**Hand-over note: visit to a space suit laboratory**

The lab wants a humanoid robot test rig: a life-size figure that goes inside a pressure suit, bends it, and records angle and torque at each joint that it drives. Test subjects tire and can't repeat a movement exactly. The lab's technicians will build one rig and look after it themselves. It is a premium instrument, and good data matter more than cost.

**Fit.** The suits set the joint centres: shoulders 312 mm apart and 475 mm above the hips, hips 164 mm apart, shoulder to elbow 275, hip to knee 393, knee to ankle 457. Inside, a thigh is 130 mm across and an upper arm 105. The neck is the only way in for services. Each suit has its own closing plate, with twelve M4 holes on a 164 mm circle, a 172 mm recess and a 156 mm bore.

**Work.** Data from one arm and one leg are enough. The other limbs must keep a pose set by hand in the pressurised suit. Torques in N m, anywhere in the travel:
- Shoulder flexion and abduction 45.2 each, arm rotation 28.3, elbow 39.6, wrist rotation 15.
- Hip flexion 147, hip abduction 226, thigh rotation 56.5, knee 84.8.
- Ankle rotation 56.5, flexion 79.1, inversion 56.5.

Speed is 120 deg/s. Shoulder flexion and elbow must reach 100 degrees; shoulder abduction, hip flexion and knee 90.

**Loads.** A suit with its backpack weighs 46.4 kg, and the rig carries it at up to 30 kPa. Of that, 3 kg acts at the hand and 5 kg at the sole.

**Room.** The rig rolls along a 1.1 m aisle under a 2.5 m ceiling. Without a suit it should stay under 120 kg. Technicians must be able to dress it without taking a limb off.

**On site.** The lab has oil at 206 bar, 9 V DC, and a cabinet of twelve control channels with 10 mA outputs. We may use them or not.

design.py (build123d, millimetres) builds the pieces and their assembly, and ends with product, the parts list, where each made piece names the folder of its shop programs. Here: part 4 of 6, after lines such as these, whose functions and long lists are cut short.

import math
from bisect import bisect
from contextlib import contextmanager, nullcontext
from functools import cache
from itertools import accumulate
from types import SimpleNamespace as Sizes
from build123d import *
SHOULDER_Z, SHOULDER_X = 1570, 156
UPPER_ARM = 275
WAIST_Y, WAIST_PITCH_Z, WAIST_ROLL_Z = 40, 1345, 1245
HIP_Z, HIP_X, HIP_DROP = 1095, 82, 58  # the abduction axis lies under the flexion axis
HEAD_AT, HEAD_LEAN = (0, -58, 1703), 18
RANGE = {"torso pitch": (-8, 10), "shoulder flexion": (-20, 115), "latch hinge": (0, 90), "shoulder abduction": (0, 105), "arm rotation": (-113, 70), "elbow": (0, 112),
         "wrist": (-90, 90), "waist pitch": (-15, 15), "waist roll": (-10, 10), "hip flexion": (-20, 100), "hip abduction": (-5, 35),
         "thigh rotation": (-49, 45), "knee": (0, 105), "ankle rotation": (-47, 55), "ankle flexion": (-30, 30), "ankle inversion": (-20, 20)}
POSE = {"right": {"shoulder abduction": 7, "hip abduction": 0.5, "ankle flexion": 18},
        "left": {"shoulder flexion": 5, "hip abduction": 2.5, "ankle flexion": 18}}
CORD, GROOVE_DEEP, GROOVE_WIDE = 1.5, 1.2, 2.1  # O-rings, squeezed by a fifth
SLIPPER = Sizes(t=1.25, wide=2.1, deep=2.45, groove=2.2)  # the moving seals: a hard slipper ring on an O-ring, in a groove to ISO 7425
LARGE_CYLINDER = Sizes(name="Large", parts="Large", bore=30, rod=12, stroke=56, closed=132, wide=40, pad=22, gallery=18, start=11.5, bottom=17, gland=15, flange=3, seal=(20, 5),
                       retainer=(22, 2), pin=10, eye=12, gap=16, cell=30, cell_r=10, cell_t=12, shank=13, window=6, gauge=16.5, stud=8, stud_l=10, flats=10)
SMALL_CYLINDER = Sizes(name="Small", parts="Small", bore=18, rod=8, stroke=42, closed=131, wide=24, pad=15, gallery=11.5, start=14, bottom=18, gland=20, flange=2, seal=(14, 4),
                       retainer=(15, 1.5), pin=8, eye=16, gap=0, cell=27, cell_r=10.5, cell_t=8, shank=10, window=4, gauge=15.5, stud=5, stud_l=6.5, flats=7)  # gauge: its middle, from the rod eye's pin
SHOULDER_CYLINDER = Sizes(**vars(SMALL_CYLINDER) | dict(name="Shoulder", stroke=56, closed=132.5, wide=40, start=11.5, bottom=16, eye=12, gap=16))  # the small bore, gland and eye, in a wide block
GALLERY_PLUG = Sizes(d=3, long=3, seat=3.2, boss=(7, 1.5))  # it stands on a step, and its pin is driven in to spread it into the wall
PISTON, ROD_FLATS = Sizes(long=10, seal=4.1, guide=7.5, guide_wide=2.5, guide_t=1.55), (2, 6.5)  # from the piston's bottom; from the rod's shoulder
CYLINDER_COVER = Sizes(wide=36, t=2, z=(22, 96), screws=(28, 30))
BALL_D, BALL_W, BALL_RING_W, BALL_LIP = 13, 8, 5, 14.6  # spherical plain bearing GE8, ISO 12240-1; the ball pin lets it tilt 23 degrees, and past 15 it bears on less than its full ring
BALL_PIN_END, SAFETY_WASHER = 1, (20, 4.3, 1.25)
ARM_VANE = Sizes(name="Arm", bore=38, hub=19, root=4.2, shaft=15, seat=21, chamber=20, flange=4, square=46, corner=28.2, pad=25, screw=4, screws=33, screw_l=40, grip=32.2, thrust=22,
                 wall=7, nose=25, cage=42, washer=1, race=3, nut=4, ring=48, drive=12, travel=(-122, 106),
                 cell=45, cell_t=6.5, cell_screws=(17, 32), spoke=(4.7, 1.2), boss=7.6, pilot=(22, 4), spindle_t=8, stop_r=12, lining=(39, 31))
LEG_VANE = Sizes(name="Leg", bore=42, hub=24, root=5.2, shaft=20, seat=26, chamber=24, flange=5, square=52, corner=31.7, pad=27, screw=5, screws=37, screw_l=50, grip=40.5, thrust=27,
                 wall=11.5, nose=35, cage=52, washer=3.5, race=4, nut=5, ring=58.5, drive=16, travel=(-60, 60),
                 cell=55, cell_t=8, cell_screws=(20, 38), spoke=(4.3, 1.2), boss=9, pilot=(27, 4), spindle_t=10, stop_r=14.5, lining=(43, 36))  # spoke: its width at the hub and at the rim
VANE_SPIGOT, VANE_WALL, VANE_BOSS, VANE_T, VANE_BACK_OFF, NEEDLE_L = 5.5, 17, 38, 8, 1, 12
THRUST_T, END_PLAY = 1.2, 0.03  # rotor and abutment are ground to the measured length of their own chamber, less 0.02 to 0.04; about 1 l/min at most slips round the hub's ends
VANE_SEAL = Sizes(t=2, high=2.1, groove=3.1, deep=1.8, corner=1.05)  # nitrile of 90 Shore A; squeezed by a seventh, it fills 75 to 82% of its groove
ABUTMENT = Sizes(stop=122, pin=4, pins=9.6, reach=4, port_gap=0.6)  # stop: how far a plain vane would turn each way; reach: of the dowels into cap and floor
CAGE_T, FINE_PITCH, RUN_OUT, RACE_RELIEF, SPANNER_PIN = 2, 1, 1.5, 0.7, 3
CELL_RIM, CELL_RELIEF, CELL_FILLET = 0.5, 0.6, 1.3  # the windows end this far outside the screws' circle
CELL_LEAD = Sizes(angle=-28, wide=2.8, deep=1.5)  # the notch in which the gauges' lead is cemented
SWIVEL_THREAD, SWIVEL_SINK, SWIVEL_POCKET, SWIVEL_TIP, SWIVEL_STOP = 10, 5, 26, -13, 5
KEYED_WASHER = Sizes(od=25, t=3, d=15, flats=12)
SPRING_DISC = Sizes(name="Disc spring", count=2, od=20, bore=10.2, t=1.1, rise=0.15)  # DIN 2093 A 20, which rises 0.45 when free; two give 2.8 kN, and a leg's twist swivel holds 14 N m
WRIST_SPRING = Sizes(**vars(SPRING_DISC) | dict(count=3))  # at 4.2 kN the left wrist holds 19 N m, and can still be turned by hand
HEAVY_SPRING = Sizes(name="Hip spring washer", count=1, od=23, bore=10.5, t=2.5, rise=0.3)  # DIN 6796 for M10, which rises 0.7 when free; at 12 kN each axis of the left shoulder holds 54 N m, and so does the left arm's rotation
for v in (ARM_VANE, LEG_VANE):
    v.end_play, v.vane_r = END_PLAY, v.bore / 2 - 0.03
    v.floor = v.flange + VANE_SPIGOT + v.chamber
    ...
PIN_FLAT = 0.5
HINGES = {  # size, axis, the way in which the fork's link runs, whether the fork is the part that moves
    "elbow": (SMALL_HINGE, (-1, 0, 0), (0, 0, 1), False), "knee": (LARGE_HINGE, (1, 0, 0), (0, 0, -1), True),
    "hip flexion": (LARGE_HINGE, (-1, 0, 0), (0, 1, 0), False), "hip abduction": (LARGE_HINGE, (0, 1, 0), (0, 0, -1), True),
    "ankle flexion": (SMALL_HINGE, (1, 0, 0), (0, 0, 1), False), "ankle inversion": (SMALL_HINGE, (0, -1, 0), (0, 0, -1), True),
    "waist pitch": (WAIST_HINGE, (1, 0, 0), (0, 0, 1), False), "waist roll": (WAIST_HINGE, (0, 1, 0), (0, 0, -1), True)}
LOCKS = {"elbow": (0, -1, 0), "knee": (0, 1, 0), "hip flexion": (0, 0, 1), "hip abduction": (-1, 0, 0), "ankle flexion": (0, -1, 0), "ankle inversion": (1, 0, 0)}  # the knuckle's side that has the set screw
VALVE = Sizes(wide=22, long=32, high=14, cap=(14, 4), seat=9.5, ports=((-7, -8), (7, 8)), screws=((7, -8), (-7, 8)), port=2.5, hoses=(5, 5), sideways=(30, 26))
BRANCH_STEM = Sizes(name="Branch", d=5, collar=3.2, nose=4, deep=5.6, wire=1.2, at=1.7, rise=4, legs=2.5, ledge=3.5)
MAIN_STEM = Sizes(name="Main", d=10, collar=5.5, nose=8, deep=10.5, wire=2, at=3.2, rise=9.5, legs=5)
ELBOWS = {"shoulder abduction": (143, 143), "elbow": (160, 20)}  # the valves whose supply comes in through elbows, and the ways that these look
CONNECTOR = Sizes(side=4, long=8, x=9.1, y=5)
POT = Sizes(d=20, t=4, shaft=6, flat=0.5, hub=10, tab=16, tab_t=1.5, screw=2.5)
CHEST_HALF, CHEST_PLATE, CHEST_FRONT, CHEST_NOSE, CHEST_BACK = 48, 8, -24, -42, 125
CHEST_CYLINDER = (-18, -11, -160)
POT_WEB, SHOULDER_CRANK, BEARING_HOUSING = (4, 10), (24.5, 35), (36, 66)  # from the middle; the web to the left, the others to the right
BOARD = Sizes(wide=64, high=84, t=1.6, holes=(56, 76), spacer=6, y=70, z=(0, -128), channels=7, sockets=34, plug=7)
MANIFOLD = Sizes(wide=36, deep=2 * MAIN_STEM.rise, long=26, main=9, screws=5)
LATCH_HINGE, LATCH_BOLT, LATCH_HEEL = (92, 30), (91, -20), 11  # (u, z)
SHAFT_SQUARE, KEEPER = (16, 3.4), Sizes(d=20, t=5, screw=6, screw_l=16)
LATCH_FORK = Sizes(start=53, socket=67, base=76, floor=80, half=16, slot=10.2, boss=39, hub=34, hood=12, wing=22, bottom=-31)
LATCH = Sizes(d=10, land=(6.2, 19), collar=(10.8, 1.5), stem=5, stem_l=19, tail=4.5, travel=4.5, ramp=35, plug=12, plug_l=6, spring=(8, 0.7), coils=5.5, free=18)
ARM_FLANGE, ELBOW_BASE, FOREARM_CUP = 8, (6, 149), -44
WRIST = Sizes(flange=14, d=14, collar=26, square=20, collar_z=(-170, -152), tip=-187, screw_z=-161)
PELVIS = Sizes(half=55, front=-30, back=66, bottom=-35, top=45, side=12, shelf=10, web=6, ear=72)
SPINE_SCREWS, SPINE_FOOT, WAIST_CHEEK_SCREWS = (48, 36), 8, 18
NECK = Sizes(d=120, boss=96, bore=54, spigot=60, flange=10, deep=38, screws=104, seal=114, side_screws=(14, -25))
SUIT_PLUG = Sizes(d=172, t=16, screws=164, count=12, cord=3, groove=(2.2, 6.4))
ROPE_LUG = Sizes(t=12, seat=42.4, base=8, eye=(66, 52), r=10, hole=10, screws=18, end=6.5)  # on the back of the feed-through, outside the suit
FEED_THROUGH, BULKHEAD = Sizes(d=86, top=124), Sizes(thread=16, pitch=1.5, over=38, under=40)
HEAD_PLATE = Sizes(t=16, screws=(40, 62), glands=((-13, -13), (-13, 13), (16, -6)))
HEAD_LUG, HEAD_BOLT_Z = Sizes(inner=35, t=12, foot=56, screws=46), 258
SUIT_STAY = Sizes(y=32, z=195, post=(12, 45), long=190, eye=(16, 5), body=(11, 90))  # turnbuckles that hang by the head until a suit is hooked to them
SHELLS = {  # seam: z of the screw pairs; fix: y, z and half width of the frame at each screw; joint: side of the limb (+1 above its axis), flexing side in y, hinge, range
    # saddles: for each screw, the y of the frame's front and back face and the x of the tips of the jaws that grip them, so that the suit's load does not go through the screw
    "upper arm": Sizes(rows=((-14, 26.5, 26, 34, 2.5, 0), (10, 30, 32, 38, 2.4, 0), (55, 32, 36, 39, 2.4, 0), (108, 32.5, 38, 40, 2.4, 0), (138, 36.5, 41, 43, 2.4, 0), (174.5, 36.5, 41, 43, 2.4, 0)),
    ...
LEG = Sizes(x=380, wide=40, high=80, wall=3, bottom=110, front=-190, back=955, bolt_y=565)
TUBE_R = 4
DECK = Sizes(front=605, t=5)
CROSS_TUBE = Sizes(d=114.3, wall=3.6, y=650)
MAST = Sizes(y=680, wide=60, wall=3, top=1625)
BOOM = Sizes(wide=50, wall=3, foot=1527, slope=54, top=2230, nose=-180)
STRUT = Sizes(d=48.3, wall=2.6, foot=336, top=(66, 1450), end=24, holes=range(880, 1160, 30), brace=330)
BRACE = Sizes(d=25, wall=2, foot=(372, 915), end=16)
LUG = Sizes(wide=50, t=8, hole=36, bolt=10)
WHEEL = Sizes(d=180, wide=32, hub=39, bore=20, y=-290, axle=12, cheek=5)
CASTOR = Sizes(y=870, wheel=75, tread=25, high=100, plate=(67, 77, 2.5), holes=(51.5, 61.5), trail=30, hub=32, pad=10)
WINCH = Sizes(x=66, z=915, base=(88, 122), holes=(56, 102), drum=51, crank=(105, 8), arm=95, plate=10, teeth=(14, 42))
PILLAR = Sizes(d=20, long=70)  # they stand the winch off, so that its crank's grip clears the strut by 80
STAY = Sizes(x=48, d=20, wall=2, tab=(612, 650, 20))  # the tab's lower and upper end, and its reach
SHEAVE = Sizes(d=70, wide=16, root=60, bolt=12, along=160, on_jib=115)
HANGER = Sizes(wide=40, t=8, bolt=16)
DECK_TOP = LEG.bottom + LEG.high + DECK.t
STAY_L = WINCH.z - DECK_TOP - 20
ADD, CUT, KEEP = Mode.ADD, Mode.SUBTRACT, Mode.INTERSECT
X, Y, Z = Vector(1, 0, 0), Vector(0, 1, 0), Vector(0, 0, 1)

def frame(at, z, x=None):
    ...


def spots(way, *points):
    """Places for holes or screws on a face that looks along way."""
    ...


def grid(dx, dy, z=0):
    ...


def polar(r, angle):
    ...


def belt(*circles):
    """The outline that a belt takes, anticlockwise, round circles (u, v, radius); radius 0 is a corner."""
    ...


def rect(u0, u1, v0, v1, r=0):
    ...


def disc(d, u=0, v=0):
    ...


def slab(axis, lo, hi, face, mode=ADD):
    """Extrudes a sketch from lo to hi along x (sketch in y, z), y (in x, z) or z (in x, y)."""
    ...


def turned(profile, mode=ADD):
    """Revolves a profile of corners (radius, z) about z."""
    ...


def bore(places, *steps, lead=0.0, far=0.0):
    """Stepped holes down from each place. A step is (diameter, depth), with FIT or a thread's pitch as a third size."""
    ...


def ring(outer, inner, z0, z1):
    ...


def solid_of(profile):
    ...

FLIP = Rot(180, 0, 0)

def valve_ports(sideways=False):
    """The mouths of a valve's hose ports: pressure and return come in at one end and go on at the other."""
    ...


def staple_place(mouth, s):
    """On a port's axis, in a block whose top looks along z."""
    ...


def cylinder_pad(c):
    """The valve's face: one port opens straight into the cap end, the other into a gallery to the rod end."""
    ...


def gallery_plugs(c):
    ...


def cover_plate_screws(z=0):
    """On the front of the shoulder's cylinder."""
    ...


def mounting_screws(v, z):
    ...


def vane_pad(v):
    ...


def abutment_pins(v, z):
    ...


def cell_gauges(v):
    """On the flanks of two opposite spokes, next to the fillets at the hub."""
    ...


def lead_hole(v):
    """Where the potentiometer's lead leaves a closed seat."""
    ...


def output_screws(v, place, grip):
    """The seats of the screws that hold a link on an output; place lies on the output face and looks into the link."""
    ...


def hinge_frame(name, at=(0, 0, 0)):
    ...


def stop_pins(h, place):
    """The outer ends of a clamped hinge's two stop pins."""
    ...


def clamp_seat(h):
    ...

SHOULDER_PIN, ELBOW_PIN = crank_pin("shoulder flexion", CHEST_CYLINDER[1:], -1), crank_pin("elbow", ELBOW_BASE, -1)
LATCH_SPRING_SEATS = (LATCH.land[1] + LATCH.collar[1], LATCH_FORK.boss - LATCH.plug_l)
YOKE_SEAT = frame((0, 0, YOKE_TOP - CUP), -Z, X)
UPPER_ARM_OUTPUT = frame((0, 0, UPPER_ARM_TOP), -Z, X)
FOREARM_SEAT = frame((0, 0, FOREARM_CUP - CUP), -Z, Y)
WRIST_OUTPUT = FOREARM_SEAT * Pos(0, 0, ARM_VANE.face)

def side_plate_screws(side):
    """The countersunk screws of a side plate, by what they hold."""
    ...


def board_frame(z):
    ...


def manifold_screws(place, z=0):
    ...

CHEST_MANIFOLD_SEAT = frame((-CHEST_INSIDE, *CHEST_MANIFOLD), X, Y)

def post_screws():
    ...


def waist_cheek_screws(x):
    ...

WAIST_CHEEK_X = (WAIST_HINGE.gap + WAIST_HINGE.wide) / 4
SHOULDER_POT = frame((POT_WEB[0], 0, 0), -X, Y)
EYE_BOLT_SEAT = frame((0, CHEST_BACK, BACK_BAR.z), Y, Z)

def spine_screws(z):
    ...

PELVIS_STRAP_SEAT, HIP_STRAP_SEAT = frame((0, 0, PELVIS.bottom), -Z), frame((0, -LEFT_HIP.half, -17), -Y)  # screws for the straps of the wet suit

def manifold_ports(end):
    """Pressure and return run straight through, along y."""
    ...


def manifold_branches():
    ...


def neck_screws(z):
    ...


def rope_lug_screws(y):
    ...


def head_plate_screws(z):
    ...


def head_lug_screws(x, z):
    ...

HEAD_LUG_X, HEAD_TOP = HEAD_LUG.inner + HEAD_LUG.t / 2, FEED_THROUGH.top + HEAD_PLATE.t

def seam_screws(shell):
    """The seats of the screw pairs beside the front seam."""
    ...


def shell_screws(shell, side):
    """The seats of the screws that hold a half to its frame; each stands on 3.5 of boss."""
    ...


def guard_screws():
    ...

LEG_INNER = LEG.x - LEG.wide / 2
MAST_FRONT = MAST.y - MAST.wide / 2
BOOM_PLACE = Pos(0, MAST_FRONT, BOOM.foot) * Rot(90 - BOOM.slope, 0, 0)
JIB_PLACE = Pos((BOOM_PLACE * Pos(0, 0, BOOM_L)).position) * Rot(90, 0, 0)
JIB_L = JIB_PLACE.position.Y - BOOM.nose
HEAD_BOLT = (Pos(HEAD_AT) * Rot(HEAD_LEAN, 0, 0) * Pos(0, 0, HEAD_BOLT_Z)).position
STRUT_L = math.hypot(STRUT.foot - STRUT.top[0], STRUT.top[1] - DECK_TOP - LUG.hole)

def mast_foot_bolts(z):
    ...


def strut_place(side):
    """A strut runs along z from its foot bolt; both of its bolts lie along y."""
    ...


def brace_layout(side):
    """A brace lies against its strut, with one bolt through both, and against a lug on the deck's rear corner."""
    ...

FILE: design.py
def make_tube_plug(wide, high, wall):
    with BuildPart() as part:
        slab("z", 0, 5, rect(-wide / 2, wide / 2, -high / 2, high / 2, TUBE_R))
        slab("z", -12, 0, rect(wall - wide / 2, wide / 2 - wall, wall - high / 2, high / 2 - wall, TUBE_R - wall))
        slab("z", -12, 2, rect(wall + 2 - wide / 2, wide / 2 - wall - 2, wall + 2 - high / 2, high / 2 - wall - 2), CUT)
    return part.part


def make_round_plug(tube):
    r, inside = tube.d / 2, tube.d / 2 - tube.wall
    return solid_of([(inside - 2, -9), (inside, -9), (inside, 0), (r, 0), (r, 3, 2), (0, 3), (0, 1), (inside - 2, 1)])


def make_wheel():
    r, half, hub, axle = WHEEL.d / 2, WHEEL.wide / 2, WHEEL.hub / 2, WHEEL.bore / 2 + 0.05
    side = [(axle, hub), (18, hub), (18, 3), (r - 24, 3), (r - 24, half), (r, half, 6)]
    return solid_of([(c[0], -c[1], *c[2:]) for c in side] + side[::-1])


def make_axle_sleeve():
    """The axle bolt clamps it between the cheeks, and the wheel turns on it."""
    return ring(WHEEL.bore, WHEEL.axle + 0.3, -LEG.wide / 2, LEG.wide / 2)


def make_castor_plate():
    wide, long, t = CASTOR.plate
    with BuildPart() as part:
        slab("z", -t, 0, rect(-wide / 2, wide / 2, -long / 2, long / 2, 6))
        turned([(0, -t), (18, -t), (23, -7), (5, -7), (5, -14.2), (7.4, -14.2), (5, -16.6), (0, -16.6)])  # upper race and king pin
        bore([Pos(p) for p in grid(*CASTOR.holes)], (8.2, t))
    return part.part


CASTOR_AXLE = (0, CASTOR.trail, CASTOR.wheel / 2 - CASTOR.high)


def make_castor_fork():
    half, (_, y, z) = CASTOR.hub / 2, CASTOR_AXLE
    with BuildPart() as part:
        slab("x", -half - 2.5, half + 2.5, belt((y, z, 10), (y + 15, -19.75, 5), (25, -11.5, 0), (-25, -11.5, 0), (-25, -20, 0)))
        slab("x", -half, half, rect(-60, 60, -100, -14), CUT)
        slab("x", -half, half, belt((y + 15, -19.75, 4), (y + 58, -24, 2)))
        turned([(0, -11.5), (25, -11.5), (23, -7.05), (0, -7.05)])
        slab("z", -15, -7, disc(10.1), CUT)
        slab("x", -half - 7.5, half + 7.5, disc(8, y, z))
    return part.part


def make_castor_wheel():
    r, half, hub = CASTOR.wheel / 2, CASTOR.tread / 2, CASTOR.hub / 2 - 0.2
    side = [(4.05, hub), (9, hub), (9, 5), (r - 12, 5), (r - 12, half), (r, half, 4)]
    return solid_of([(c[0], -c[1], *c[2:]) for c in side] + side[::-1])


def make_winch_frame():
    """Base on z = 0, drum and crank along x."""
    (wide, long), (crank_z, crank_y) = WINCH.base, WINCH.crank
    with BuildPart() as part:
        slab("x", -wide / 2, wide / 2, belt((-long / 2, 0, 0), (long / 2, 0, 0), (long / 2, 16, 0), (crank_y, crank_z, 18), (-long / 2, 16, 0)))
        slab("x", 3 - wide / 2, wide / 2 - 3, rect(-long, long, 3, 200), CUT)
        bore(spots(X, (wide / 2, 0, WINCH.drum), (wide / 2, crank_y, crank_z)), (16.1, wide))
        bore([Pos(p) for p in grid(*WINCH.holes, 3)], (9, 3))
    return part.part


def make_winch_drum():
    half = WINCH.base[0] / 2
    return solid_of([(0, -half - 12), (41, -half - 12), (41, -half - 0.3), (8, -half - 0.3), (8, 4 - half), (43, 4 - half), (43, 7 - half), (18, 7 - half), (18, half - 7), (43, half - 7), (43, half - 4),
                     (8, half - 4), (8, half + 4), (0, half + 4)])


def make_winch_crank():
    """Pinion, shaft, load brake, arm and grip."""
    half = WINCH.base[0] / 2
    with BuildPart() as part:
        turned([(0, -half - 12), (13.5, -half - 12), (13.5, -half - 0.3), (8, -half - 0.3), (8, half + 0.3), (23, half + 0.3), (23, half + 14), (17, half + 14), (17, half + 26), (0, half + 26)])
        slab("z", half + 26, half + 34, belt((0, 0, 14), (WINCH.arm, 0, 10)))
        slab("z", half + 34, half + 104, disc(20, WINCH.arm))
    return part.part


# ======== Layout: every copy is put in its place, in its body and in the order of assembly
places, bodies = {}, {"frame": []}
joins, joints, stops, loops, couples, drives, springs, order = [], [], [], [], [], [], [], []
benches = [order]  # the steps being written; the last is a group that is built aside
valves, leads, manifolds, open_ports = {}, {}, {}, []  # for the hoses and wires
LINE_ENDS = {"wrist": 1, "hip flexion": 1, "ankle inversion": 0}  # the last valve of each line, and its plugged end
PLUGS = {"shoulder flexion": (1, 1), "shoulder abduction": (1, 1), "arm rotation": (1, -1), "elbow": (1, -1), "wrist": (1, -1), "hip flexion": (1, -1), "hip abduction": (1, 1),
         "thigh rotation": (1, -1), "knee": (1, 1), "ankle rotation": (1, -1), "ankle flexion": (1, -1), "ankle inversion": (1, 1)}  # the edge of the valve that has the connector, and the way its plug looks
SPEED = 120
TORQUE = {"shoulder flexion": (45.2, 46), "shoulder abduction": (45.2, 52), "arm rotation": (28.3, 52), "elbow": (39.6, 46), "wrist": (15, 52), "hip flexion": (147, 180),
          "hip abduction": (226, 290), "thigh rotation": (56.5, 68), "knee": (84.8, 180), "ankle rotation": (56.5, 68), "ankle flexion": (79.1, 160), "ankle inversion": (56.5, 130)}  # N m: software limit, and peak
# A peak is the stall torque where the lever is shortest. In mid range the oil gives more, which pins, bearings and links bear: 151 N m at shoulder flexion, 115 at the elbow,
# 437 at hip flexion, 408 at hip abduction, 393 at the knee and 330 at the ankle.
# Every screw that goes into a thread in metal gets medium thread lock, as do the rods in their eyes; the clamp screws of the posed joints go in oiled.


def rounded(vector, digits=3):
    return [round(n, digits) + 0.0 for n in Vector(vector)]


def point(place, *local):
    return (place * Pos(*local)).position if local else place.position


def way(place, local=Z):
    return point(place, *Vector(local)) - place.position


def register(name, body, place):
    places.setdefault(name, []).append(place)
    copy = f"{name}-{len(places[name])}"
    bodies.setdefault(body, []).append(copy)
    return copy


def step(copies, coming, travel):
    benches[-1].append({"put": copies, **({"from": rounded(coming, 5), "travel": travel} if benches[-1] else {})})


def put(name, body, place, coming=Z, travel=30, on=None, join="press"):
    """One copy, or several that come the same way; coming is in the piece's own frame."""
    several = place if isinstance(place, list) else [place]
    copies = [register(name, body, p) for p in several]
    step(copies, way(several[0], coming), travel)
    joins.extend([copy, on, join] for copy in copies if on)
    return copies[0]


def screws(kind, size, body, seats, further=5):
    ways = {}
    for seat in seats:
        ways.setdefault(tuple(rounded(way(seat))), []).append(seat)
    for parallel in ways.values():
        put(f"{kind} {size}", body, parallel, travel=float(size.split("x")[1]) + further)


@contextmanager
def aside(name, coming, travel):
    benches.append([])
    yield
    steps = benches.pop()
    benches[-1].append({"group": name, "steps": steps})
    step(["@" + name], coming, travel)


def joint(side, name, on, moves, place, axis, span=None, **words):
    """Lists a hinge through the origin of place, and returns that frame turned as the robot stands."""
    now, (lo, hi) = POSE.get(side, {}).get(name, 0), span or RANGE[name]
    joints.append({"name": f"{side} {name}".strip(), "type": "hinge", "on": on, "moves": moves, "at": rounded(point(place)), "axis": rounded(way(place, axis), 6), "range": [lo - now, hi - now], **words})
    return place * Location((0, 0, 0), tuple(Vector(axis)), now)


def listed(side, name):
    return next(j for j in joints if j["name"] == f"{side} {name}".strip())


def stopped(side, name, first, second):
    entry = listed(side, name)
    stops.extend({"joint": entry["name"], "at": end, "between": [first, second]} for end in entry["range"])


def driven(name, fixed, moving, **words):
    drives.append({"joint": f"right {name}", "by": [fixed, moving], "rated": TORQUE[name][0], "peak": TORQUE[name][1], "speed": SPEED, "brake": False, **words})


def servo_valve(name, body, pad, sideways=False):
    put("Port O-ring", body, [pad * Pos(x, y, 0.4) for x, y in VALVE.ports], travel=8)
    edge, looks = PLUGS[name]
    on_top, beside = (edge * CONNECTOR.x, edge * CONNECTOR.y, VALVE.high + CONNECTOR.side / 2), (edge * (VALVE.wide + CONNECTOR.side) / 2, 0, CONNECTOR.side)
    connector = pad * frame(beside if name == "arm rotation" else on_top, Y * looks, X)  # the sleeve lies close over that valve
    with aside(f"{name} valve", way(pad), 15):
        valve = put("Servo valve, side tails" if sideways else "Servo valve", body, pad, travel=15)
        halves = [register(f"Joint {half}", body, connector) for half in ("socket", "plug")]
        step(halves, way(pad), 8)
        joins.append([halves[0], valve, "glue"])
        for end, pair in enumerate(valve_ports(sideways)):
            if LINE_ENDS.get(name) == end:
                for mouth in pair:
                    plug_in("Valve port plug", body, pad, mouth, BRANCH_STEM)
            else:
                open_ports.extend((fitting, body, pad, mouth, BRANCH_STEM) for fitting, mouth in valve_fittings(name, sideways, end))
    screws("Cap screw", "M3x14", body, [pad * Pos(x, y, VALVE.seat) for x, y in VALVE.screws])
    valves[name] = (body, pad, sideways)
    leads[name, "connector"] = (body, connector)


def valve_fittings(name, sideways, end):
    mouths = valve_ports(sideways)[end]
    if name in ELBOWS and end == 0:
        return [("Valve hose elbow", mouth * Rot(0, 0, angle)) for mouth, angle in zip(mouths, ELBOWS[name])]
    return [("Valve hose end", mouth) for mouth in mouths]


def plug_in(fitting, body, block, mouth, s, sideways=None, low_roof=None, ahead=0.3):
    """A hose end or plug, and its staple. Where a port has little room ahead, the end is led in from the side; so is the staple under a low roof."""
    out, staple_lift = way(block * mouth), s.rise + s.legs + 0.3
    end, staple = register(fitting, body, block * mouth), register(f"{s.name} staple", body, block * staple_place(mouth, s))
    for copy, first, then in ((end, out * (s.deep + ahead), sideways and sideways * 60), (staple, way(block) * staple_lift, low_roof and low_roof * 60)):
        if then:
            benches[-1].append({"put": [copy], "path": [rounded(first), rounded(then)]})
        else:
            step([copy], first.normalized(), round(first.length + 2))
    joins.append([staple, end, "clamp"])


def connect_hoses(sideways=None, low_roof=None):
    """The hoses come with their ends swaged on, and are plugged into the ports that stand open."""
    while open_ports:
        fitting, body, *where = open_ports.pop(0 if low_roof else -1)
        plug_in(fitting, body, *where, (sideways or {}).get(body), low_roof)


def potentiometer(name, body, place, moving_body, stub, shaft):
    """stub: the tip of the shaft, as the shaft is turned."""
    case, rotor = register("Potentiometer case", body, place), register("Potentiometer rotor", moving_body, stub)
    step([case, rotor], way(place), 10)
    joins.append([rotor, shaft, "press"])
    screws("Button screw", "M2.5x6", body, [place * Pos(POT.tab, 0, POT.tab_t)])
    leads[name, "potentiometer"] = (body, place)


def gauges(name, body, faces, cell, link, coming=Z):
    """Two half bridges; link: the way of the fine wires, cemented to the cell, that join them."""
    for k, place in enumerate(faces):
        put("Strain gauge", body, place, coming, 10, on=cell, join="glue")
        leads[name, f"gauge {k}"] = (body, place)
    leads[name, "link"] = (body, *link)


def ball_keeper(body, end, large=False):
    """On the end of a pin. The large washer also keeps an eye that has no lip from leaving its bearing."""
    put("Safety washer" if large else "Washer M4", body, end, travel=8)
    screws("Button screw", "M4x6", body, [end * Pos(0, 0, SAFETY_WASHER[2] if large else 0.8)])


def spherical_bearing(place, body, eye, ball_body):
    outer, ball = register("Spherical bearing ring", body, place), register("Spherical bearing ball", ball_body, place)
    step([outer, ball], way(place), 12)
    joins.append([outer, eye, "press"])
    return ball


def cylinder(name, c, on, moves, base, eye, valve_side, turn=0, balls=False):
    """A whole cylinder between two pins; its valve looks toward valve_side. To be called on a bench of its own."""
    along = (eye - base).normalized()
    place = frame(base, along, valve_side.cross(along))
    body, rod_body, size, shared = f"{name} cylinder", f"{name} rod", c.parts, LARGE_CYLINDER if c.parts == "Large" else SMALL_CYLINDER
    out = place * Pos(0, 0, (eye - base).length - c.closed)
    cell_place, across, ball_copies = out * Pos(0, 0, c.closed) * Rot(0, 0, turn), Rot(0, 90, 0), []
    barrel = put(f"{c.name} cylinder body", body, place)
    for mouth in gallery_plugs(c):
        put("Gallery plug", body, place * mouth * Pos(0, 0, -GALLERY_PLUG.seat), travel=8, on=barrel)
    if c.gap:
        for side in (-1, 1):
            put("Eye bush", body, place * frame((side * c.gap / 2, 0, 0), X * side), travel=15, on=barrel)
    else:
        ball_copies.append(spherical_bearing(place * across, body, barrel, on))
    if c is SHOULDER_CYLINDER:
        put("Cylinder cover", body, place, -Y, 10)
        screws("Button screw", "M3x6", body, [place * seat for seat in cover_plate_screws(CYLINDER_COVER.t)])
    with aside(f"{name} piston", along, c.end):
        rod = put(f"{c.name} piston rod", rod_body, out)
        put(f"{size} piston guide ring", rod_body, out * Pos(0, 0, c.bottom + PISTON.guide), -Z, 12)
        for part in ("O-ring", "seal"):
            put(f"{size} piston {part}", rod_body, out * Pos(0, 0, c.bottom + PISTON.seal), -Z, 10)
    with aside(f"{name} gland", along, c.closed):
        gland = put(f"{size} gland", body, place * Pos(0, 0, c.end - shared.end))
        put(f"{size} gland O-ring", body, place * Pos(0, 0, c.gland_groove), -Z, 12)
        put(f"{size} rod seal", body, place * Pos(0, 0, c.seal_heel) * FLIP, travel=12, on=gland)
        put(f"{size} seal retainer", body, place * Pos(0, 0, c.end - c.gland), -Z, 6, on=gland)
    with aside(f"{name} eye", along, 15):
        cell = put(f"{size} load cell", rod_body, cell_place)
        if shared.gap:
            put("Eye bush", rod_body, cell_place * across * Pos(0, 0, -c.cell_t / 2), travel=15, on=cell)
        else:
            ball_copies.append(spherical_bearing(cell_place * across, rod_body, cell, moves))
        faces = [cell_place * frame((0, side * c.shank / 2, -c.gauge), Y * side, X * -side) for side in (-1, 1)]
        gauges(name, rod_body, faces, cell, [point(cell_place, 0, *polar(c.cell_r + 0.5, angle)) for angle in range(225, -46, -30)])
    servo_valve(name, body, place * cylinder_pad(c))
    axis = rounded(way(place, X), 6)
    joints.append({"name": f"{name} trunnion", "on": on, "moves": body, "at": rounded(base), **({"type": "ball", "axis": rounded(along, 6)} if balls else {"type": "hinge", "axis": axis})})
    joints.append({"name": f"{name} stroke", "type": "slide", "on": body, "moves": rod_body, "at": rounded(eye), "axis": rounded(along, 6)})
    loops.append({"between": [rod_body, moves], "at": rounded(eye), "axis": axis, **({"type": "ball"} if balls else {})})
    return Sizes(barrel=barrel, rod=rod, balls=ball_copies)


def lead_sleeve(body, hole, into):
    put("Lead sleeve", body, hole * FLIP, -Z, 10, on=into)


def dowel(d, length, body, centre, into):
    return put(f"Dowel {d}x{length}", body, centre * Pos(0, 0, -length / 2), travel=length + 15, on=into)


def needle_name(d, seat):
    return f"Needle bearing {d}x{seat}"

def shaft_seal(v, body, wall, holder):
    """wall: the chamber's end wall, with z into the metal."""
    for part in ("O-ring", "seal"):
        put(f"{v.name} vane shaft {part}", body, wall * Pos(0, 0, THRUST_T + SLIPPER.groove / 2), -Z, 40)
    put(f"{v.name} thrust ring", body, wall, -Z, 35, on=holder)


def vane_actuator(name, v, on, moves, seat, turned_seat, sideways=False):
    """Built on a bench, screwed to its seat, and then given its output bearing and torque cell; turned_seat is the seat as the output has it."""
    size, chamber, needle = v.name, v.floor - v.chamber, needle_name(v.shaft, v.seat)
    seal_at = lambda edge: frame((edge, VANE_SEAL.t / 2, v.floor - v.chamber / 2), -Y, X)
    with aside(f"{name} actuator", way(seat), 25):
        housing = put(f"{size} vane housing", on, seat)
        put(needle, on, seat * Pos(0, 0, v.needles), travel=25, on=housing)
        shaft_seal(v, on, seat * Pos(0, 0, v.floor), housing)
        with aside(f"{name} rotor", -way(seat), 80):
            rotor = put(f"{size} vane rotor", moves, turned_seat)
            put(f"{size} vane blade", moves, turned_seat * seal_at(-v.bore / 2), -X, 12)
        with aside(f"{name} abutment", -way(seat), 45):
            abutment = put(f"{size} abutment", on, seat)
            for pin in abutment_pins(v, v.floor - v.chamber / 2):
                dowel(ABUTMENT.pin, v.chamber + 2 * ABUTMENT.reach, on, seat * pin, abutment)
            put(f"{size} vane blade", on, seat * seal_at(v.hub / 2), -X, 12)
        put(f"{size} vane cap O-ring", on, seat * Pos(0, 0, v.flange + GROOVE_WIDE / 2), -Z, 25)
        with aside(f"{name} cap", -way(seat), 25):
            cap = put(f"{size} vane cap", on, seat)
            put(needle, on, seat * Pos(0, 0, v.back), -Z, 15, on=cap)
            shaft_seal(v, on, seat * Pos(0, 0, chamber) * FLIP, cap)
        potentiometer(name, on, seat * Pos(0, 0, v.back) * Rot(0, 180, 0), moves, turned_seat * Pos(0, 0, v.back - POT.t), rotor)
        servo_valve(name, on, seat * vane_pad(v), sideways)
    screws("Cap screw", f"M{v.screw}x{v.screw_l}", on, [seat * p for p in mounting_screws(v, v.grip)])
    put(f"{size} race washer", on, seat * Pos(0, 0, v.shelf))
    put(f"{size} thrust cage", on, seat * Pos(0, 0, v.races[0] - CAGE_T))
    put(f"{size} bearing ring", moves, turned_seat)
    put(f"{size} thrust cage", on, seat * Pos(0, 0, v.races[1]))
    put(f"{size} bearing nut", on, seat * Pos(0, 0, v.front - v.nut))
    face = turned_seat * Pos(0, 0, v.face)
    with aside(f"{name} cell", way(seat), 25):
        cell = put(f"{size} torque cell", moves, face)
        gauges(name, moves, [face * place for place in cell_gauges(v)], cell, [point(face, *polar(v.window[0] + 1, angle), -CELL_RELIEF / 2 - 0.05) for angle in (-60, -90, -120)], Y)
    leads[name, "notch"] = (moves, *(point(face, *polar(r, CELL_LEAD.angle), -CELL_LEAD.deep / 2) for r in (v.ring / 2 - 1, v.window[1] + 0.5)))
    driven(name, housing, rotor)


def spring_nut(body, floor, spring):
    """Keyed washer, nested disc springs and lock nut, stacked along z from a pocket's floor."""
    put("Keyed washer", body, floor, travel=25)
    for k in range(spring.count):
        put(spring.name, body, floor * Pos(0, 0, KEYED_WASHER.t + k * spring.t), travel=25)
    put("Lock nut M10", body, floor * Pos(0, 0, KEYED_WASHER.t + spring.count * spring.t + spring.rise), travel=25)


def swivel(name, kind, v, on, moves, seat, turned_seat, open_back=False):
    """A twist joint that is posed by hand: disc springs draw the spindle's flange onto a friction disc. Its nut is set once, on the bench."""
    mounting = lambda: screws("Cap screw", f"M{v.screw}x{v.screw_l}", on, [seat * p for p in mounting_screws(v, v.grip)])
    with nullcontext() if open_back else aside(f"left {name} swivel", way(seat), 25):
        body = put(f"{kind} swivel body", on, seat)
        if open_back:
            mounting()
        lining = put(f"{v.name} friction disc", on, seat * Pos(0, 0, v.swivel_front), travel=8, on=body, join="glue")
        spindle = put(f"{v.name} spindle", moves, turned_seat, travel=80)
        pin = put(f"Dowel {SWIVEL_STOP}x{v.spindle_t + 4}", moves, turned_seat * Pos(v.stop_r, 0, v.swivel_front - 3), travel=20, on=spindle)
        spring_nut(moves, turned_seat * Pos(0, 0, SWIVEL_SINK) * FLIP, SPRING_DISC if v is LEG_VANE else WRIST_SPRING if name == "wrist" else HEAVY_SPRING)
    if not open_back:
        mounting()
    listed("left", name)["holds_by"] = [lining, spindle]
    stopped("left", name, pin, body)


def twist_unit(side, name, kind, v, on, moves, parent, child, seat, closed_seat=None, **words):
    if side == "right":
        if closed_seat:
            lead_sleeve(on, parent * seat * lead_hole(v), closed_seat)
        vane_actuator(name, v, on, moves, parent * seat, child * seat, **words)
    else:
        swivel(name, kind, v, on, moves, parent * seat, child * seat)


def needle_bearings(name, body, fork_frame, fork):
    h, place = HINGES[name][0], fork_frame * hinge_frame(name)
    for turn in (Pos(), FLIP):
        put(needle_name(h.pin, h.seat), body, place * turn * Pos(0, 0, h.gap / 2), travel=15, on=fork)


def hinge(side, name, fork_body, knuckle_body, fork_frame, forks, knuckle, slide_in=Y):
    """Pins a knuckle in its fork: on needles with a potentiometer (right), or clamped on friction washers between stops."""
    h, place = HINGES[name][0], fork_frame * hinge_frame(name)
    faces = [place * Pos(0, 0, z) for z in (-h.gap / 2, h.knuckle / 2)]
    if side == "right":
        needle_bearings(name, fork_body, fork_frame, forks[0])
        put(f"{h.name} thrust washer", knuckle_body, [face * Pos(0, 0, 0.025) for face in faces], slide_in, 35)
        piece, number = knuckle.rsplit("-", 1)
        turned_with, (m, length, at) = places[piece][int(number) - 1], h.lock
        pin_place = frame(point(place), way(place), way(turned_with, LOCKS[name]))
        pin = put(f"{h.name} hinge pin", knuckle_body, pin_place, travel=h.wide + 5)
        screws("Set screw", f"M{m}x{length}", knuckle_body, [pin_place * frame((h.pin / 2 - PIN_FLAT + length, 0, at), X)])
        potentiometer(name, fork_body, place * Rot(0, 0, h.tab) * Pos(0, 0, h.wide / 2), knuckle_body, pin_place * Pos(0, 0, h.wide / 2 + POT.t) * Rot(0, 180, 0), pin)
        return
    washer = put(f"{h.name} friction washer", fork_body, faces, slide_in, 45)
    pins = [put(f"Dowel {h.stop}x{h.stop_l}", fork_body, end * FLIP, -Z, 20, on=cheek) for end, cheek in zip(stop_pins(h, place), (forks[-1], forks[0]))]
    clamp = place * FLIP if name == "ankle inversion" else place  # its screw is reached from the heel
    put(f"{h.name} clamp pin", fork_body, clamp, -Z, h.wide)
    put(f"{h.name} clamp cup", fork_body, clamp, travel=18)
    screws("Cap screw", f"M{h.screw}x{h.screw_l}", fork_body, [clamp * Pos(0, 0, clamp_seat(h))], 60)
    listed(side, name)["holds_by"] = [washer, knuckle]
    stopped(side, name, pins[0], knuckle)


def shell(side, name, body, place, label):
    """The seam strip goes onto one half, that half onto the frame, and the other half closes."""
    entry, colour = SHELLS[name], side.capitalize()
    rows = seam_screws(entry)
    with aside(f"{side} {name} shell", way(place, X), 70):
        put(f"{colour} {label} shell A", body, place)
        put(f"{label.capitalize()} seam strip", body, place, -X, 25)
        screws("Tapping screw", "2.2x6.5", body, [place * seat for seat in rows[1::2]])
    screws("Cap screw", "M3x8", body, [place * seat for seat in shell_screws(entry, 1)])
    put(f"{colour} {label} shell B", body, place, -X, 70)
    screws("Cap screw", "M3x8", body, [place * seat for seat in shell_screws(entry, -1)])
    screws("Tapping screw", "2.2x6.5", body, [place * seat for seat in rows[::2]])


def manifold(name, body, seat, ends):
    """ends: what the ports at +y and at -y take."""
    put("Manifold", body, seat, travel=20)
    for end, fitting in zip((1, -1), ends):
        open_ports.extend((fitting, body, seat, port, MAIN_STEM) for port in manifold_ports(end) if fitting)
    for port in manifold_branches():
        if ends[1] == "Main hose end":
            open_ports.append(("Branch hose end", body, seat, port, BRANCH_STEM))
        else:
            plug_in("Valve port plug", body, seat, port, BRANCH_STEM)
    screws("Cap screw", "M4x25", body, manifold_screws(seat, MANIFOLD.deep))
    manifolds[name] = (body, seat)


def bolt(m, length, head, grip, body="frame"):
    put(f"Bolt M{m}x{length}", body, head, travel=length + 10)
    put(f"Lock nut M{m}", body, head * Pos(0, 0, -grip) * FLIP, travel=30)


def crane():
    welded = lambda name, place, on, coming=Z: put(name, "frame", place, coming, 60, on=on, join="weld")  # MAG: fillet welds, and a butt weld from boom to jib
    level, upright = LEG.bottom + LEG.high / 2, Rot(90, 0, 0)
    cross = put("Cross tube", "frame", frame((-LEG_INNER, CROSS_TUBE.y, DECK_TOP - DECK.t - CROSS_TUBE.d / 2), X))
    for k in (-1, 1):
        welded("Tube cap", frame((k * (LEG_INNER - DECK.t), CROSS_TUBE.y, DECK_TOP - DECK.t - CROSS_TUBE.d / 2), X * k), cross)
    legs = {k: welded("Crane leg", Pos(k * LEG.x, LEG.back, level) * upright, cross, X * k) for k in (-1, 1)}
    rear = welded("Rear tube", frame((-LEG_INNER, LEG.back - LEG.wide / 2, level), X, Y), legs[-1], X)
    deck = welded("Deck", Pos(0, 0, DECK_TOP - DECK.t), legs[-1])
    joins.extend([[rear, legs[1], "weld"], [deck, legs[1], "weld"], [deck, rear, "weld"], [deck, cross, "weld"]])
    foot = put("Mast foot", "frame", Pos(0, 0, DECK_TOP))
    for p in mast_foot_bolts(DECK_TOP + DECK.t):
        bolt(8, 20, Pos(p), 2 * DECK.t)
    mast = welded("Mast", Pos(0, MAST.y, DECK_TOP), deck)
    joins.append([foot, mast, "weld"])
    boom = welded("Boom", BOOM_PLACE, mast)
    jib = welded("Jib", JIB_PLACE, boom)
    for x, coming in ((BOOM.wide / 2, Z), (-BOOM.wide / 2 - HANGER.t, -Z)):
        welded("Hanger", frame((x, HEAD_BOLT.Y, HEAD_BOLT.Z), X, Z), jib, coming)
    welded("Strut plate", Pos(0, MAST_FRONT, STRUT.top[1]) * upright, mast)
    carrier = welded("Winch plate", WINCH_PLACE, mast)
    for p in grid(*WINCH.holes, WINCH.plate):
        welded("Winch pillar", WINCH_PLACE * Pos(p), carrier)
    stay = welded("Winch stay", Pos(STAY.x, MAST_FRONT + STAY.d / 2, DECK_TOP), deck, X)
    joins.append([stay, carrier, "weld"])
    welded("Stay tab", Pos(STAY.x + STAY.d / 2, MAST_FRONT + (STAY.d + DECK.t) / 2, 0) * upright, stay, X)
    for k, leg in legs.items():
        welded("Lug", Pos(k * STRUT.foot, MAST_FRONT, DECK_TOP) * upright, deck, Y)
        welded("Lug", brace_layout(k).foot * Pos(0, -LUG.hole, BRACE.d / 2), deck, Y)
        welded("Castor pad", Pos(k * LEG.x, CASTOR.y, CASTOR.high), leg, -Z)
        for face, coming in ((LEG.wide / 2, Z), (-LEG.wide / 2 - WHEEL.cheek, -Z)):
            welded("Wheel cheek", frame((k * LEG.x + face, WHEEL.y, WHEEL.d / 2), X, Y), leg, coming)
    put("Mast plug", "frame", Pos(0, MAST.y, MAST.top), on=mast)
    put("Stay plug", "frame", Pos(STAY.x, MAST_FRONT + STAY.d / 2, DECK_TOP + STAY_L), travel=12, on="Winch stay-1")
    put("Jib plug", "frame", JIB_PLACE * Pos(0, 0, JIB_L), on=jib)
    for k, side in ((-1, "Right"), (1, "Left")):
        for y, turn in ((LEG.front, upright), (LEG.back, upright * FLIP)):
            put("Leg plug", "frame", Pos(k * LEG.x, y, level) * turn, on=legs[k], travel=15)
        bolt(LUG.bolt, 55, frame((k * (LEG.x + LEG.wide / 2), LEG.bolt_y, level), X * k), LEG.wide)
        axle, wheel = frame((k * LEG.x, WHEEL.y, WHEEL.d / 2), X * k), f"{side.lower()} wheel"
        with aside(wheel, -Y, 120):
            put("Wheel", wheel, axle)
            put("Axle sleeve", "frame", axle, travel=45)
        bolt(WHEEL.axle, 70, axle * Pos(0, 0, LEG.wide / 2 + WHEEL.cheek), LEG.wide + 2 * WHEEL.cheek)
        top = Pos(k * LEG.x, CASTOR.y, CASTOR.high)
        fork, roller, roller_place = f"{side.lower()} castor", f"{side.lower()} castor wheel", top * frame(CASTOR_AXLE, X)
        step([register("Castor plate", "frame", top), register("Castor fork", fork, top), register("Castor wheel", roller, roller_place)], Y, 160)
        for x, y, z in grid(*CASTOR.holes, -CASTOR.plate[2]):  # brought in from the side, past the fork
            benches[-1].append({"put": [register("Bolt M8x12, thread lock", "frame", top * Pos(x, y, z) * Rot(180, 0, 90))], "path": [[0, 0, -14], [math.copysign(60, x), 0, 0]]})
        for name, on, place in ((wheel, "frame", axle), (fork, "frame", top), (roller, fork, roller_place)):
            joints.append({"name": name, "type": "hinge", "on": on, "moves": name, "at": rounded(point(place)), "axis": rounded(way(place))})
        strut, brace = strut_place(k), brace_layout(k)
        with aside(f"{side} strut".lower(), way(strut, X), 60):
            tube = put(f"{side} strut", "frame", strut)
            put("Strut plug", "frame", strut * Pos(0, 0, STRUT_L + STRUT.end), travel=12, on=tube)
        for z in (0, STRUT_L):
            bolt(LUG.bolt, 70, strut * frame((-STRUT.d / 2 - LUG.t, 0, z), -X), STRUT.d + LUG.t)
        with aside(f"{side} brace".lower(), (Y + Z).normalized(), 80):
            tube = put(f"{side} brace", "frame", brace.place)
            put("Brace plug", "frame", brace.place * Pos(0, 0, brace.length + BRACE.end), travel=12, on=tube)
        bolt(LUG.bolt, 50, brace.foot * Pos(0, 0, BRACE.d / 2 + LUG.t), BRACE.d + LUG.t)
        bolt(LUG.bolt, 90, brace.top * Pos(0, 0, BRACE.d / 2), BRACE.d + STRUT.d)
    base, (crank_z, crank_y) = WINCH_PLACE * Pos(0, 0, WINCH.plate + PILLAR.long), WINCH.crank
    turning = {"drum": WINCH_DRUM, "crank": base * frame((0, crank_y, crank_z), X, -Y)}
    step([register("Winch frame", "frame", base), *(register(f"Winch {part}", f"winch {part}", place) for part, place in turning.items())], -Y, 40)
    for part, place in turning.items():
        joints.append({"name": f"winch {part}", "type": "hinge", "on": "frame", "moves": f"winch {part}", "at": rounded(point(place)), "axis": [1, 0, 0]})
    gearing, turn = -WINCH.teeth[0] / WINCH.teeth[1], round(ROPE_R / rope_lever(), 4)
    joints[-1] |= {"holds_by": ["Winch frame-1", "Winch crank-1"], "range": sorted(round(q / turn / gearing) for q in RANGE["torso pitch"])}
    couples.append({"follows": "winch drum", "drive": "winch crank", "ratio": round(gearing, 4), "between": ["Winch drum-1", "Winch crank-1"], "unit": True})
    couples.append({"follows": "torso pitch", "drive": "winch drum", "ratio": turn, "cable": True})
    put("Bolt M8x12, thread lock", "frame", [base * Pos(p) for p in grid(*WINCH.holes, 3)], travel=15)
    for name, place in (("sheave", SHEAVE_PLACE), ("jib sheave", JIB_SHEAVE_PLACE)):
        put("Sheave bush", "frame", place)
        put("Sheave", name, place)
        joints.append({"name": name, "type": "hinge", "on": "frame", "moves": name, "at": rounded(point(place)), "axis": [1, 0, 0]})
        put("Washer M12", "frame", place * Pos(0, 0, SHEAVE.wide / 2 + 0.2))
        bolt(SHEAVE.bolt, 100, place * Pos(0, 0, SHEAVE.wide / 2 + 2.7), BOOM.wide + SHEAVE.wide + 8.9)


WINCH_PLACE = Pos(WINCH.x, MAST_FRONT, WINCH.z) * Rot(90, 0, 0)
WINCH_DRUM = WINCH_PLACE * frame((0, 0, WINCH.plate + PILLAR.long + WINCH.drum), X)
SHEAVE_PLACE, JIB_SHEAVE_PLACE = (tube * frame((BOOM.wide / 2 + 6.2 + SHEAVE.wide / 2, 0, along), X) for tube, along in ((BOOM_PLACE, SHEAVE.along), (JIB_PLACE, SHEAVE.on_jib)))
CHEST, HEAD, PELVIS_FRAME = Pos(0, 0, SHOULDER_Z), Pos(HEAD_AT) * Rot(HEAD_LEAN, 0, 0), Pos(0, 0, HIP_Z)
ROPE_R, ROPE_MEETS, ROPE_LEAVES, ROPE_END = 20.6, -7, 112, (CHEST * EYE_BOLT_SEAT * Pos(4, 0, 35.5)).position  # on the drum; its angles on the sheave; at the eye


def on_sheave(angle):
    return SHEAVE_PLACE.position + Vector(0, *polar(SHEAVE.root / 2 + 3.1, angle))


def rope_lever():
    """Of the back rope about the head bolt. The robot's weight lies behind the bolt, and keeps the rope taut."""
    return abs((ROPE_END - HEAD_BOLT).cross((on_sheave(ROPE_LEAVES) - ROPE_END).normalized()).X)


def chest():
    """Returns the frames of the right and the left shoulder."""
    root, x = joint("right", "shoulder flexion", "torso", "right shoulder", CHEST, -X), CHEST_CYLINDER[0]
    left_root, seat = joint("left", "shoulder flexion", "torso", "left link", CHEST, -X), frame((CHEST_HALF, 0, 0), X, Z)
    plate_screws = lambda side, which, size: screws("Countersunk screw", size, "torso", [CHEST * p for p in getattr(side_plate_screws(side), which)])
    put("Bottom plate", "torso", CHEST)
    for k in (-1, 1):
        put("Waist cheek", "torso", Pos(k * WAIST_CHEEK_X, WAIST_Y, WAIST_PITCH_Z), -Z, 20)
        screws("Cap screw", "M6x20", "torso", [CHEST * p for p in waist_cheek_screws(k * WAIST_CHEEK_X)])
    post = put("Cylinder post", "torso", CHEST)
    screws("Cap screw", "M6x16", "torso", [CHEST * p * Pos(0, 0, -6.2) for p in post_screws()])
    with aside("shoulder flexion cylinder", Z, 40):
        ram = cylinder("shoulder flexion", SHOULDER_CYLINDER, "torso", "right shoulder", point(CHEST, *CHEST_CYLINDER), point(root, x, *SHOULDER_PIN), Y)
    driven("shoulder flexion", ram.barrel, ram.rod)
    dowel(10, 40, "torso", CHEST * frame(CHEST_CYLINDER, X), post)
    outward, turned_outward = (f * frame((0, 0, 0), -X, Z) for f in (CHEST, root))
    with aside("right side", -X, 60):
        put("Right side plate", "torso", CHEST)
        housing = put("Bearing housing", "torso", outward * Pos(0, 0, CHEST_HALF))
        put(needle_name(LEG_VANE.shaft, LEG_VANE.seat), "torso", outward * Pos(0, 0, BEARING_HOUSING[0]), -Z, 15, on=housing)
        put(needle_name(LEG_VANE.shaft, LEG_VANE.seat), "torso", outward * Pos(0, 0, BEARING_HOUSING[1] - NEEDLE_L), Z, 15, on=housing)
        screws("Cap screw", "M4x20", "torso", [outward * p for p in mounting_screws(ARM_VANE, BEARING_HOUSING[1] - 5.5)])
        with aside("shoulder shaft", X, 60):
            shaft = put("Shoulder shaft", "right shoulder", turned_outward)
            crank = put("Shoulder crank", "right shoulder", root, X, 45, on=shaft)
            pin_place = root * frame((x, *SHOULDER_PIN), X)
            pin = put("Crank pin", "right shoulder", pin_place, on=crank)
            put("Shaft washer", "right shoulder", turned_outward * Pos(0, 0, SHOULDER_CRANK[1]), travel=50)
        put("Shaft washer", "right shoulder", turned_outward * Pos(0, 0, LATCH_FORK.socket - 1), travel=20)
        put("Latch fork", "right shoulder", root, -X, on=shaft)
        put("Arm keeper", "right shoulder", turned_outward * Pos(0, 0, LATCH_FORK.floor), travel=10)
        screws("Countersunk screw", f"M{KEEPER.screw}x{KEEPER.screw_l}", "right shoulder", [turned_outward * Pos(0, 0, LATCH_FORK.floor + KEEPER.t)])
        manifold("chest", "torso", CHEST * CHEST_MANIFOLD_SEAT, (None, "Main hose end"))
    plate_screws(-1, "bottom", "M5x16")
    joins.append([ram.balls[0], pin, "press"])
    ball_keeper("right shoulder", pin_place * Pos(0, 0, BALL_W / 2 + BALL_PIN_END))
    connect_hoses({"shoulder flexion cylinder": X})
    for piece, which in (("Top plate", "top"), ("Back bar", "bar")):
        put(piece, "torso", CHEST, X, 40)
        plate_screws(-1, which, "M5x16")
    with aside("left side", X, 40):
        put("Left side plate", "torso", CHEST)
        swivel("shoulder flexion", "Shoulder flexion", ARM_VANE, "torso", "left link", CHEST * seat, left_root * seat, open_back=True)
        put("Front plate", "torso", CHEST, -X)
        plate_screws(1, "front", "M4x16")
        potentiometer("shoulder flexion", "torso", CHEST * SHOULDER_POT, "right shoulder", turned_outward * Pos(0, 0, 0.3 - POT_WEB[0]), shaft)
        for z in BOARD.z:
            board = CHEST * board_frame(z)
            put("Board spacer", "torso", [board * Pos(p) for p in grid(*BOARD.holes, -BOARD.spacer)], travel=10)
            put("Amplifier board", "torso", board, travel=10)
            screws("Cap screw", "M3x12", "torso", [board * Pos(p) for p in grid(*BOARD.holes, BOARD.t)])
    for which in ("bottom", "top", "bar"):
        plate_screws(1, which, "M5x16")
    put("Eye bolt", "torso", CHEST * EYE_BOLT_SEAT, travel=20)
    put("Neck piece", "torso", HEAD, travel=40)
    for side in (-1, 1):
        plate_screws(side, "neck", "M6x16")
    return root, left_root


def head():
    """To fit a suit: take off guard and stay posts, lead the rope over the jib's sheave to the rope lug, and wind until the head bolt is free. Part the lines at the head plate, draw the bolt,
    and lower the robot until it sits on the floor. The suit's torso and its closing plate go over the head; the winch then lifts the robot back to its bolt."""
    with aside("suit plug", way(HEAD), 10):
        put("Suit plug", "torso", HEAD)
        put("Suit spigot O-ring", "torso", HEAD * Pos(0, 0, sum(SUIT_PLUG.groove) / 2), travel=12)
    put("Suit plug O-ring", "torso", HEAD * Pos(0, 0, SUIT_PLUG.t - GROOVE_DEEP / 2), travel=8)
    put("Feed-through", "torso", HEAD, travel=20)
    put("Bonded seal", "torso", [HEAD * p for p in neck_screws(SUIT_PLUG.t + NECK.flange)], travel=8)
    screws("Cap screw", "M6x35", "torso", [HEAD * p for p in neck_screws(SUIT_PLUG.t + NECK.flange + 1)])
    put("Rope lug", "torso", HEAD, Y, 10)
    screws("Cap screw", "M6x16", "torso", [HEAD * p for p in rope_lug_screws(ROPE_LUG.seat + ROPE_LUG.base)])
    put("Head plate O-ring", "torso", HEAD * Pos(0, 0, FEED_THROUGH.top + GROOVE_WIDE / 2), travel=8)
    with aside("head plate", way(HEAD), 20):
        put("Head plate", "torso", HEAD)
        for (x, y), fitting in zip(HEAD_PLATE.glands, ("Bulkhead coupling", "Bulkhead coupling", "Bulkhead connector")):
            put(fitting, "torso", HEAD * Pos(x, y, HEAD_TOP), travel=BULKHEAD.under + 5)
        for k in (-1, 1):
            x = k * HEAD_LUG_X
            with aside(f"head lug {k}", way(HEAD), 10):
                lug = put("Head lug", "torso", HEAD * Pos(x, 0, HEAD_TOP))
                put("Head bush", "torso", HEAD * frame((k * HEAD_LUG.inner, 0, HEAD_BOLT_Z), X * k), -Z, 15, on=lug)
            screws("Cap screw", "M6x30", "torso", [HEAD * p for p in head_lug_screws(x, FEED_THROUGH.top)])
    screws("Cap screw", "M5x25", "torso", [HEAD * p for p in head_plate_screws(HEAD_TOP)])
    for port in manifold_ports(1):  # the main hoses have come down the neck on their couplings, and are reached over the back bar
        plug_in("Main hose end", *manifolds["chest"], port, MAIN_STEM, Y, ahead=50)
    for half, label in ((-1, "front"), (1, "back")):
        put(f"Head guard, {label} half", "torso", HEAD, Y * half, 100)
    screws("Button screw", "M3x8", "torso", [HEAD * p for p in guard_screws()])
    for k in (-1, 1):
        post = frame(point(HEAD, k * (HEAD_LUG.inner + HEAD_LUG.t), SUIT_STAY.y, SUIT_STAY.z), X * k, -Z)
        put("Stay post", "torso", post, travel=10)
        put("Turnbuckle", "torso", post * Pos(0, 0, SUIT_STAY.post[1]), travel=15)
        screws("Cap screw", "M6x60", "torso", [post * Pos(0, 0, SUIT_STAY.post[1] + SUIT_STAY.eye[1])])


def waist():
    pitch = joint("", "waist pitch", "torso", "waist", Pos(0, WAIST_Y, WAIST_PITCH_Z), X)
    roll = joint("", "waist roll", "waist", "pelvis", Pos(0, WAIST_Y, WAIST_ROLL_Z), Y)
    block = put("Waist block", "waist", pitch, -Z, 45)
    hinge("", "waist pitch", "torso", "waist", pitch, ["Waist cheek-1", "Waist cheek-2"], block)
    with aside("pelvis", -Z, 45):
        put("Pelvis", "pelvis", PELVIS_FRAME)
        put("Washer M6", "pelvis", PELVIS_FRAME * PELVIS_STRAP_SEAT, travel=8)
        screws("Cap screw", "M6x10", "pelvis", [PELVIS_FRAME * PELVIS_STRAP_SEAT * Pos(0, 0, 1.6)])
        spine = put("Spine", "pelvis", PELVIS_FRAME, travel=40)
        screws("Cap screw", "M6x16", "pelvis", [PELVIS_FRAME * p for p in spine_screws(PELVIS.top + SPINE_FOOT)])
    hinge("", "waist roll", "pelvis", "waist", roll, [spine], block)


def forearm(side, k, arm):
    """From the yoke down. The left limbs take the same links as the right ones, except for the knuckles."""
    yoke, upper, lower, hand = (f"{side} {part}" for part in ("yoke", "upper arm", "forearm", "wrist"))
    outward = Rot(0, 0, 90 + 90 * k)  # the valve, or the stop pin, on the side of the chest
    turned_arm = joint(side, "arm rotation", yoke, upper, arm, Z * k)
    elbow = turned_arm * Pos(0, 0, -UPPER_ARM)
    bent = joint(side, "elbow", upper, lower, elbow, -X)
    wrist = joint(side, "wrist", lower, hand, bent, Z * k, RANGE["arm rotation"] if k > 0 else None)
    cup = put("Yoke", yoke, arm)
    twist_unit(side, "arm rotation", "Arm twist", ARM_VANE, yoke, upper, arm, turned_arm, outward * YOKE_SEAT, closed_seat=cup)
    fork = put("Upper arm frame", upper, elbow, -Z, 15)
    screws("Cap screw", "M4x14", upper, output_screws(ARM_VANE, elbow * UPPER_ARM_OUTPUT, ARM_FLANGE))
    with aside(f"{side} forearm", way(elbow, Y), 60):
        knuckle = put(f"{side.capitalize()} forearm knuckle", lower, bent)
        twist_unit(side, "wrist", "Arm twist", ARM_VANE, lower, hand, bent, wrist, FOREARM_SEAT, closed_seat=knuckle)
        put("Wrist shaft", hand, wrist, -Z, 15)
        screws("Cap screw", "M4x20", hand, output_screws(ARM_VANE, wrist * WRIST_OUTPUT, WRIST.flange))
        if k < 0:
            with aside("elbow cylinder", way(elbow), 30):
                ram = cylinder("elbow", SMALL_CYLINDER, upper, lower, point(elbow, 0, *ELBOW_BASE), point(bent, 0, *ELBOW_PIN), way(elbow, -Y))
            driven("elbow", ram.barrel, ram.rod)
            dowel(8, 18, lower, bent * frame((0, *ELBOW_PIN), X), knuckle)
    hinge(side, "elbow", upper, lower, elbow, [fork], knuckle)
    if k < 0:
        dowel(8, 35, upper, elbow * frame((0, *ELBOW_BASE), X), fork)
    connect_hoses({"elbow cylinder": way(valves["elbow"][1])})
    shell(side, "upper arm", upper, elbow, "upper arm")
    shell(side, "forearm", lower, bent, "forearm")
    if k < 0:
        put("Wrist cap", hand, wrist, -Z, 45)
        screws("Cap screw", "M3x8", hand, [wrist * frame((0, -WRIST.square / 2 - 3.5, WRIST.screw_z), -Y)])


def latch(root):
    """Returns the frame of the right arm's top section."""
    pivot, bolt_place = Pos(-LATCH_HINGE[0], 0, LATCH_HINGE[1]), root * frame((-LATCH_BOLT[0], 0, LATCH_BOLT[1]), Y)
    link = joint("right", "latch hinge", "right shoulder", "right link", root * pivot, Y, after={"latch bolt": LATCH.travel}, holds_by=["Latch bolt-1", "Right shoulder link-1"]) * pivot.inverse()
    put("Right shoulder link", "right link", link, -X, 45)
    dowel(8, 32, "right shoulder", root * pivot * frame((0, 0, 0), Y), "Latch fork-1")
    put("Latch bolt", "latch bolt", bolt_place, travel=70)
    spring = put("Latch spring", "latch bolt", bolt_place * Pos(0, 0, LATCH_SPRING_SEATS[0]), travel=30)
    put("Latch plug", "right shoulder", bolt_place * Pos(0, 0, LATCH_FORK.boss), travel=12)
    joints.append({"name": "latch bolt", "type": "slide", "on": "right shoulder", "moves": "latch bolt", "at": rounded(point(bolt_place)), "axis": rounded(way(bolt_place)), "range": [0, LATCH.travel]})
    springs.append({"copy": spring, "from": ["latch bolt", rounded(point(bolt_place, 0, 0, LATCH_SPRING_SEATS[0]))], "to": ["right shoulder", rounded(point(bolt_place, 0, 0, LATCH_SPRING_SEATS[1]))]})
    stops.extend([{"joint": "latch bolt", "at": 0, "between": ["Latch bolt-1", "Latch fork-1"]}, {"joint": "latch bolt", "at": LATCH.travel, "between": ["Latch bolt-1", "Latch plug-1"]}])
    stopped("right", "latch hinge", "Right shoulder link-1", "Latch fork-1")
    return link
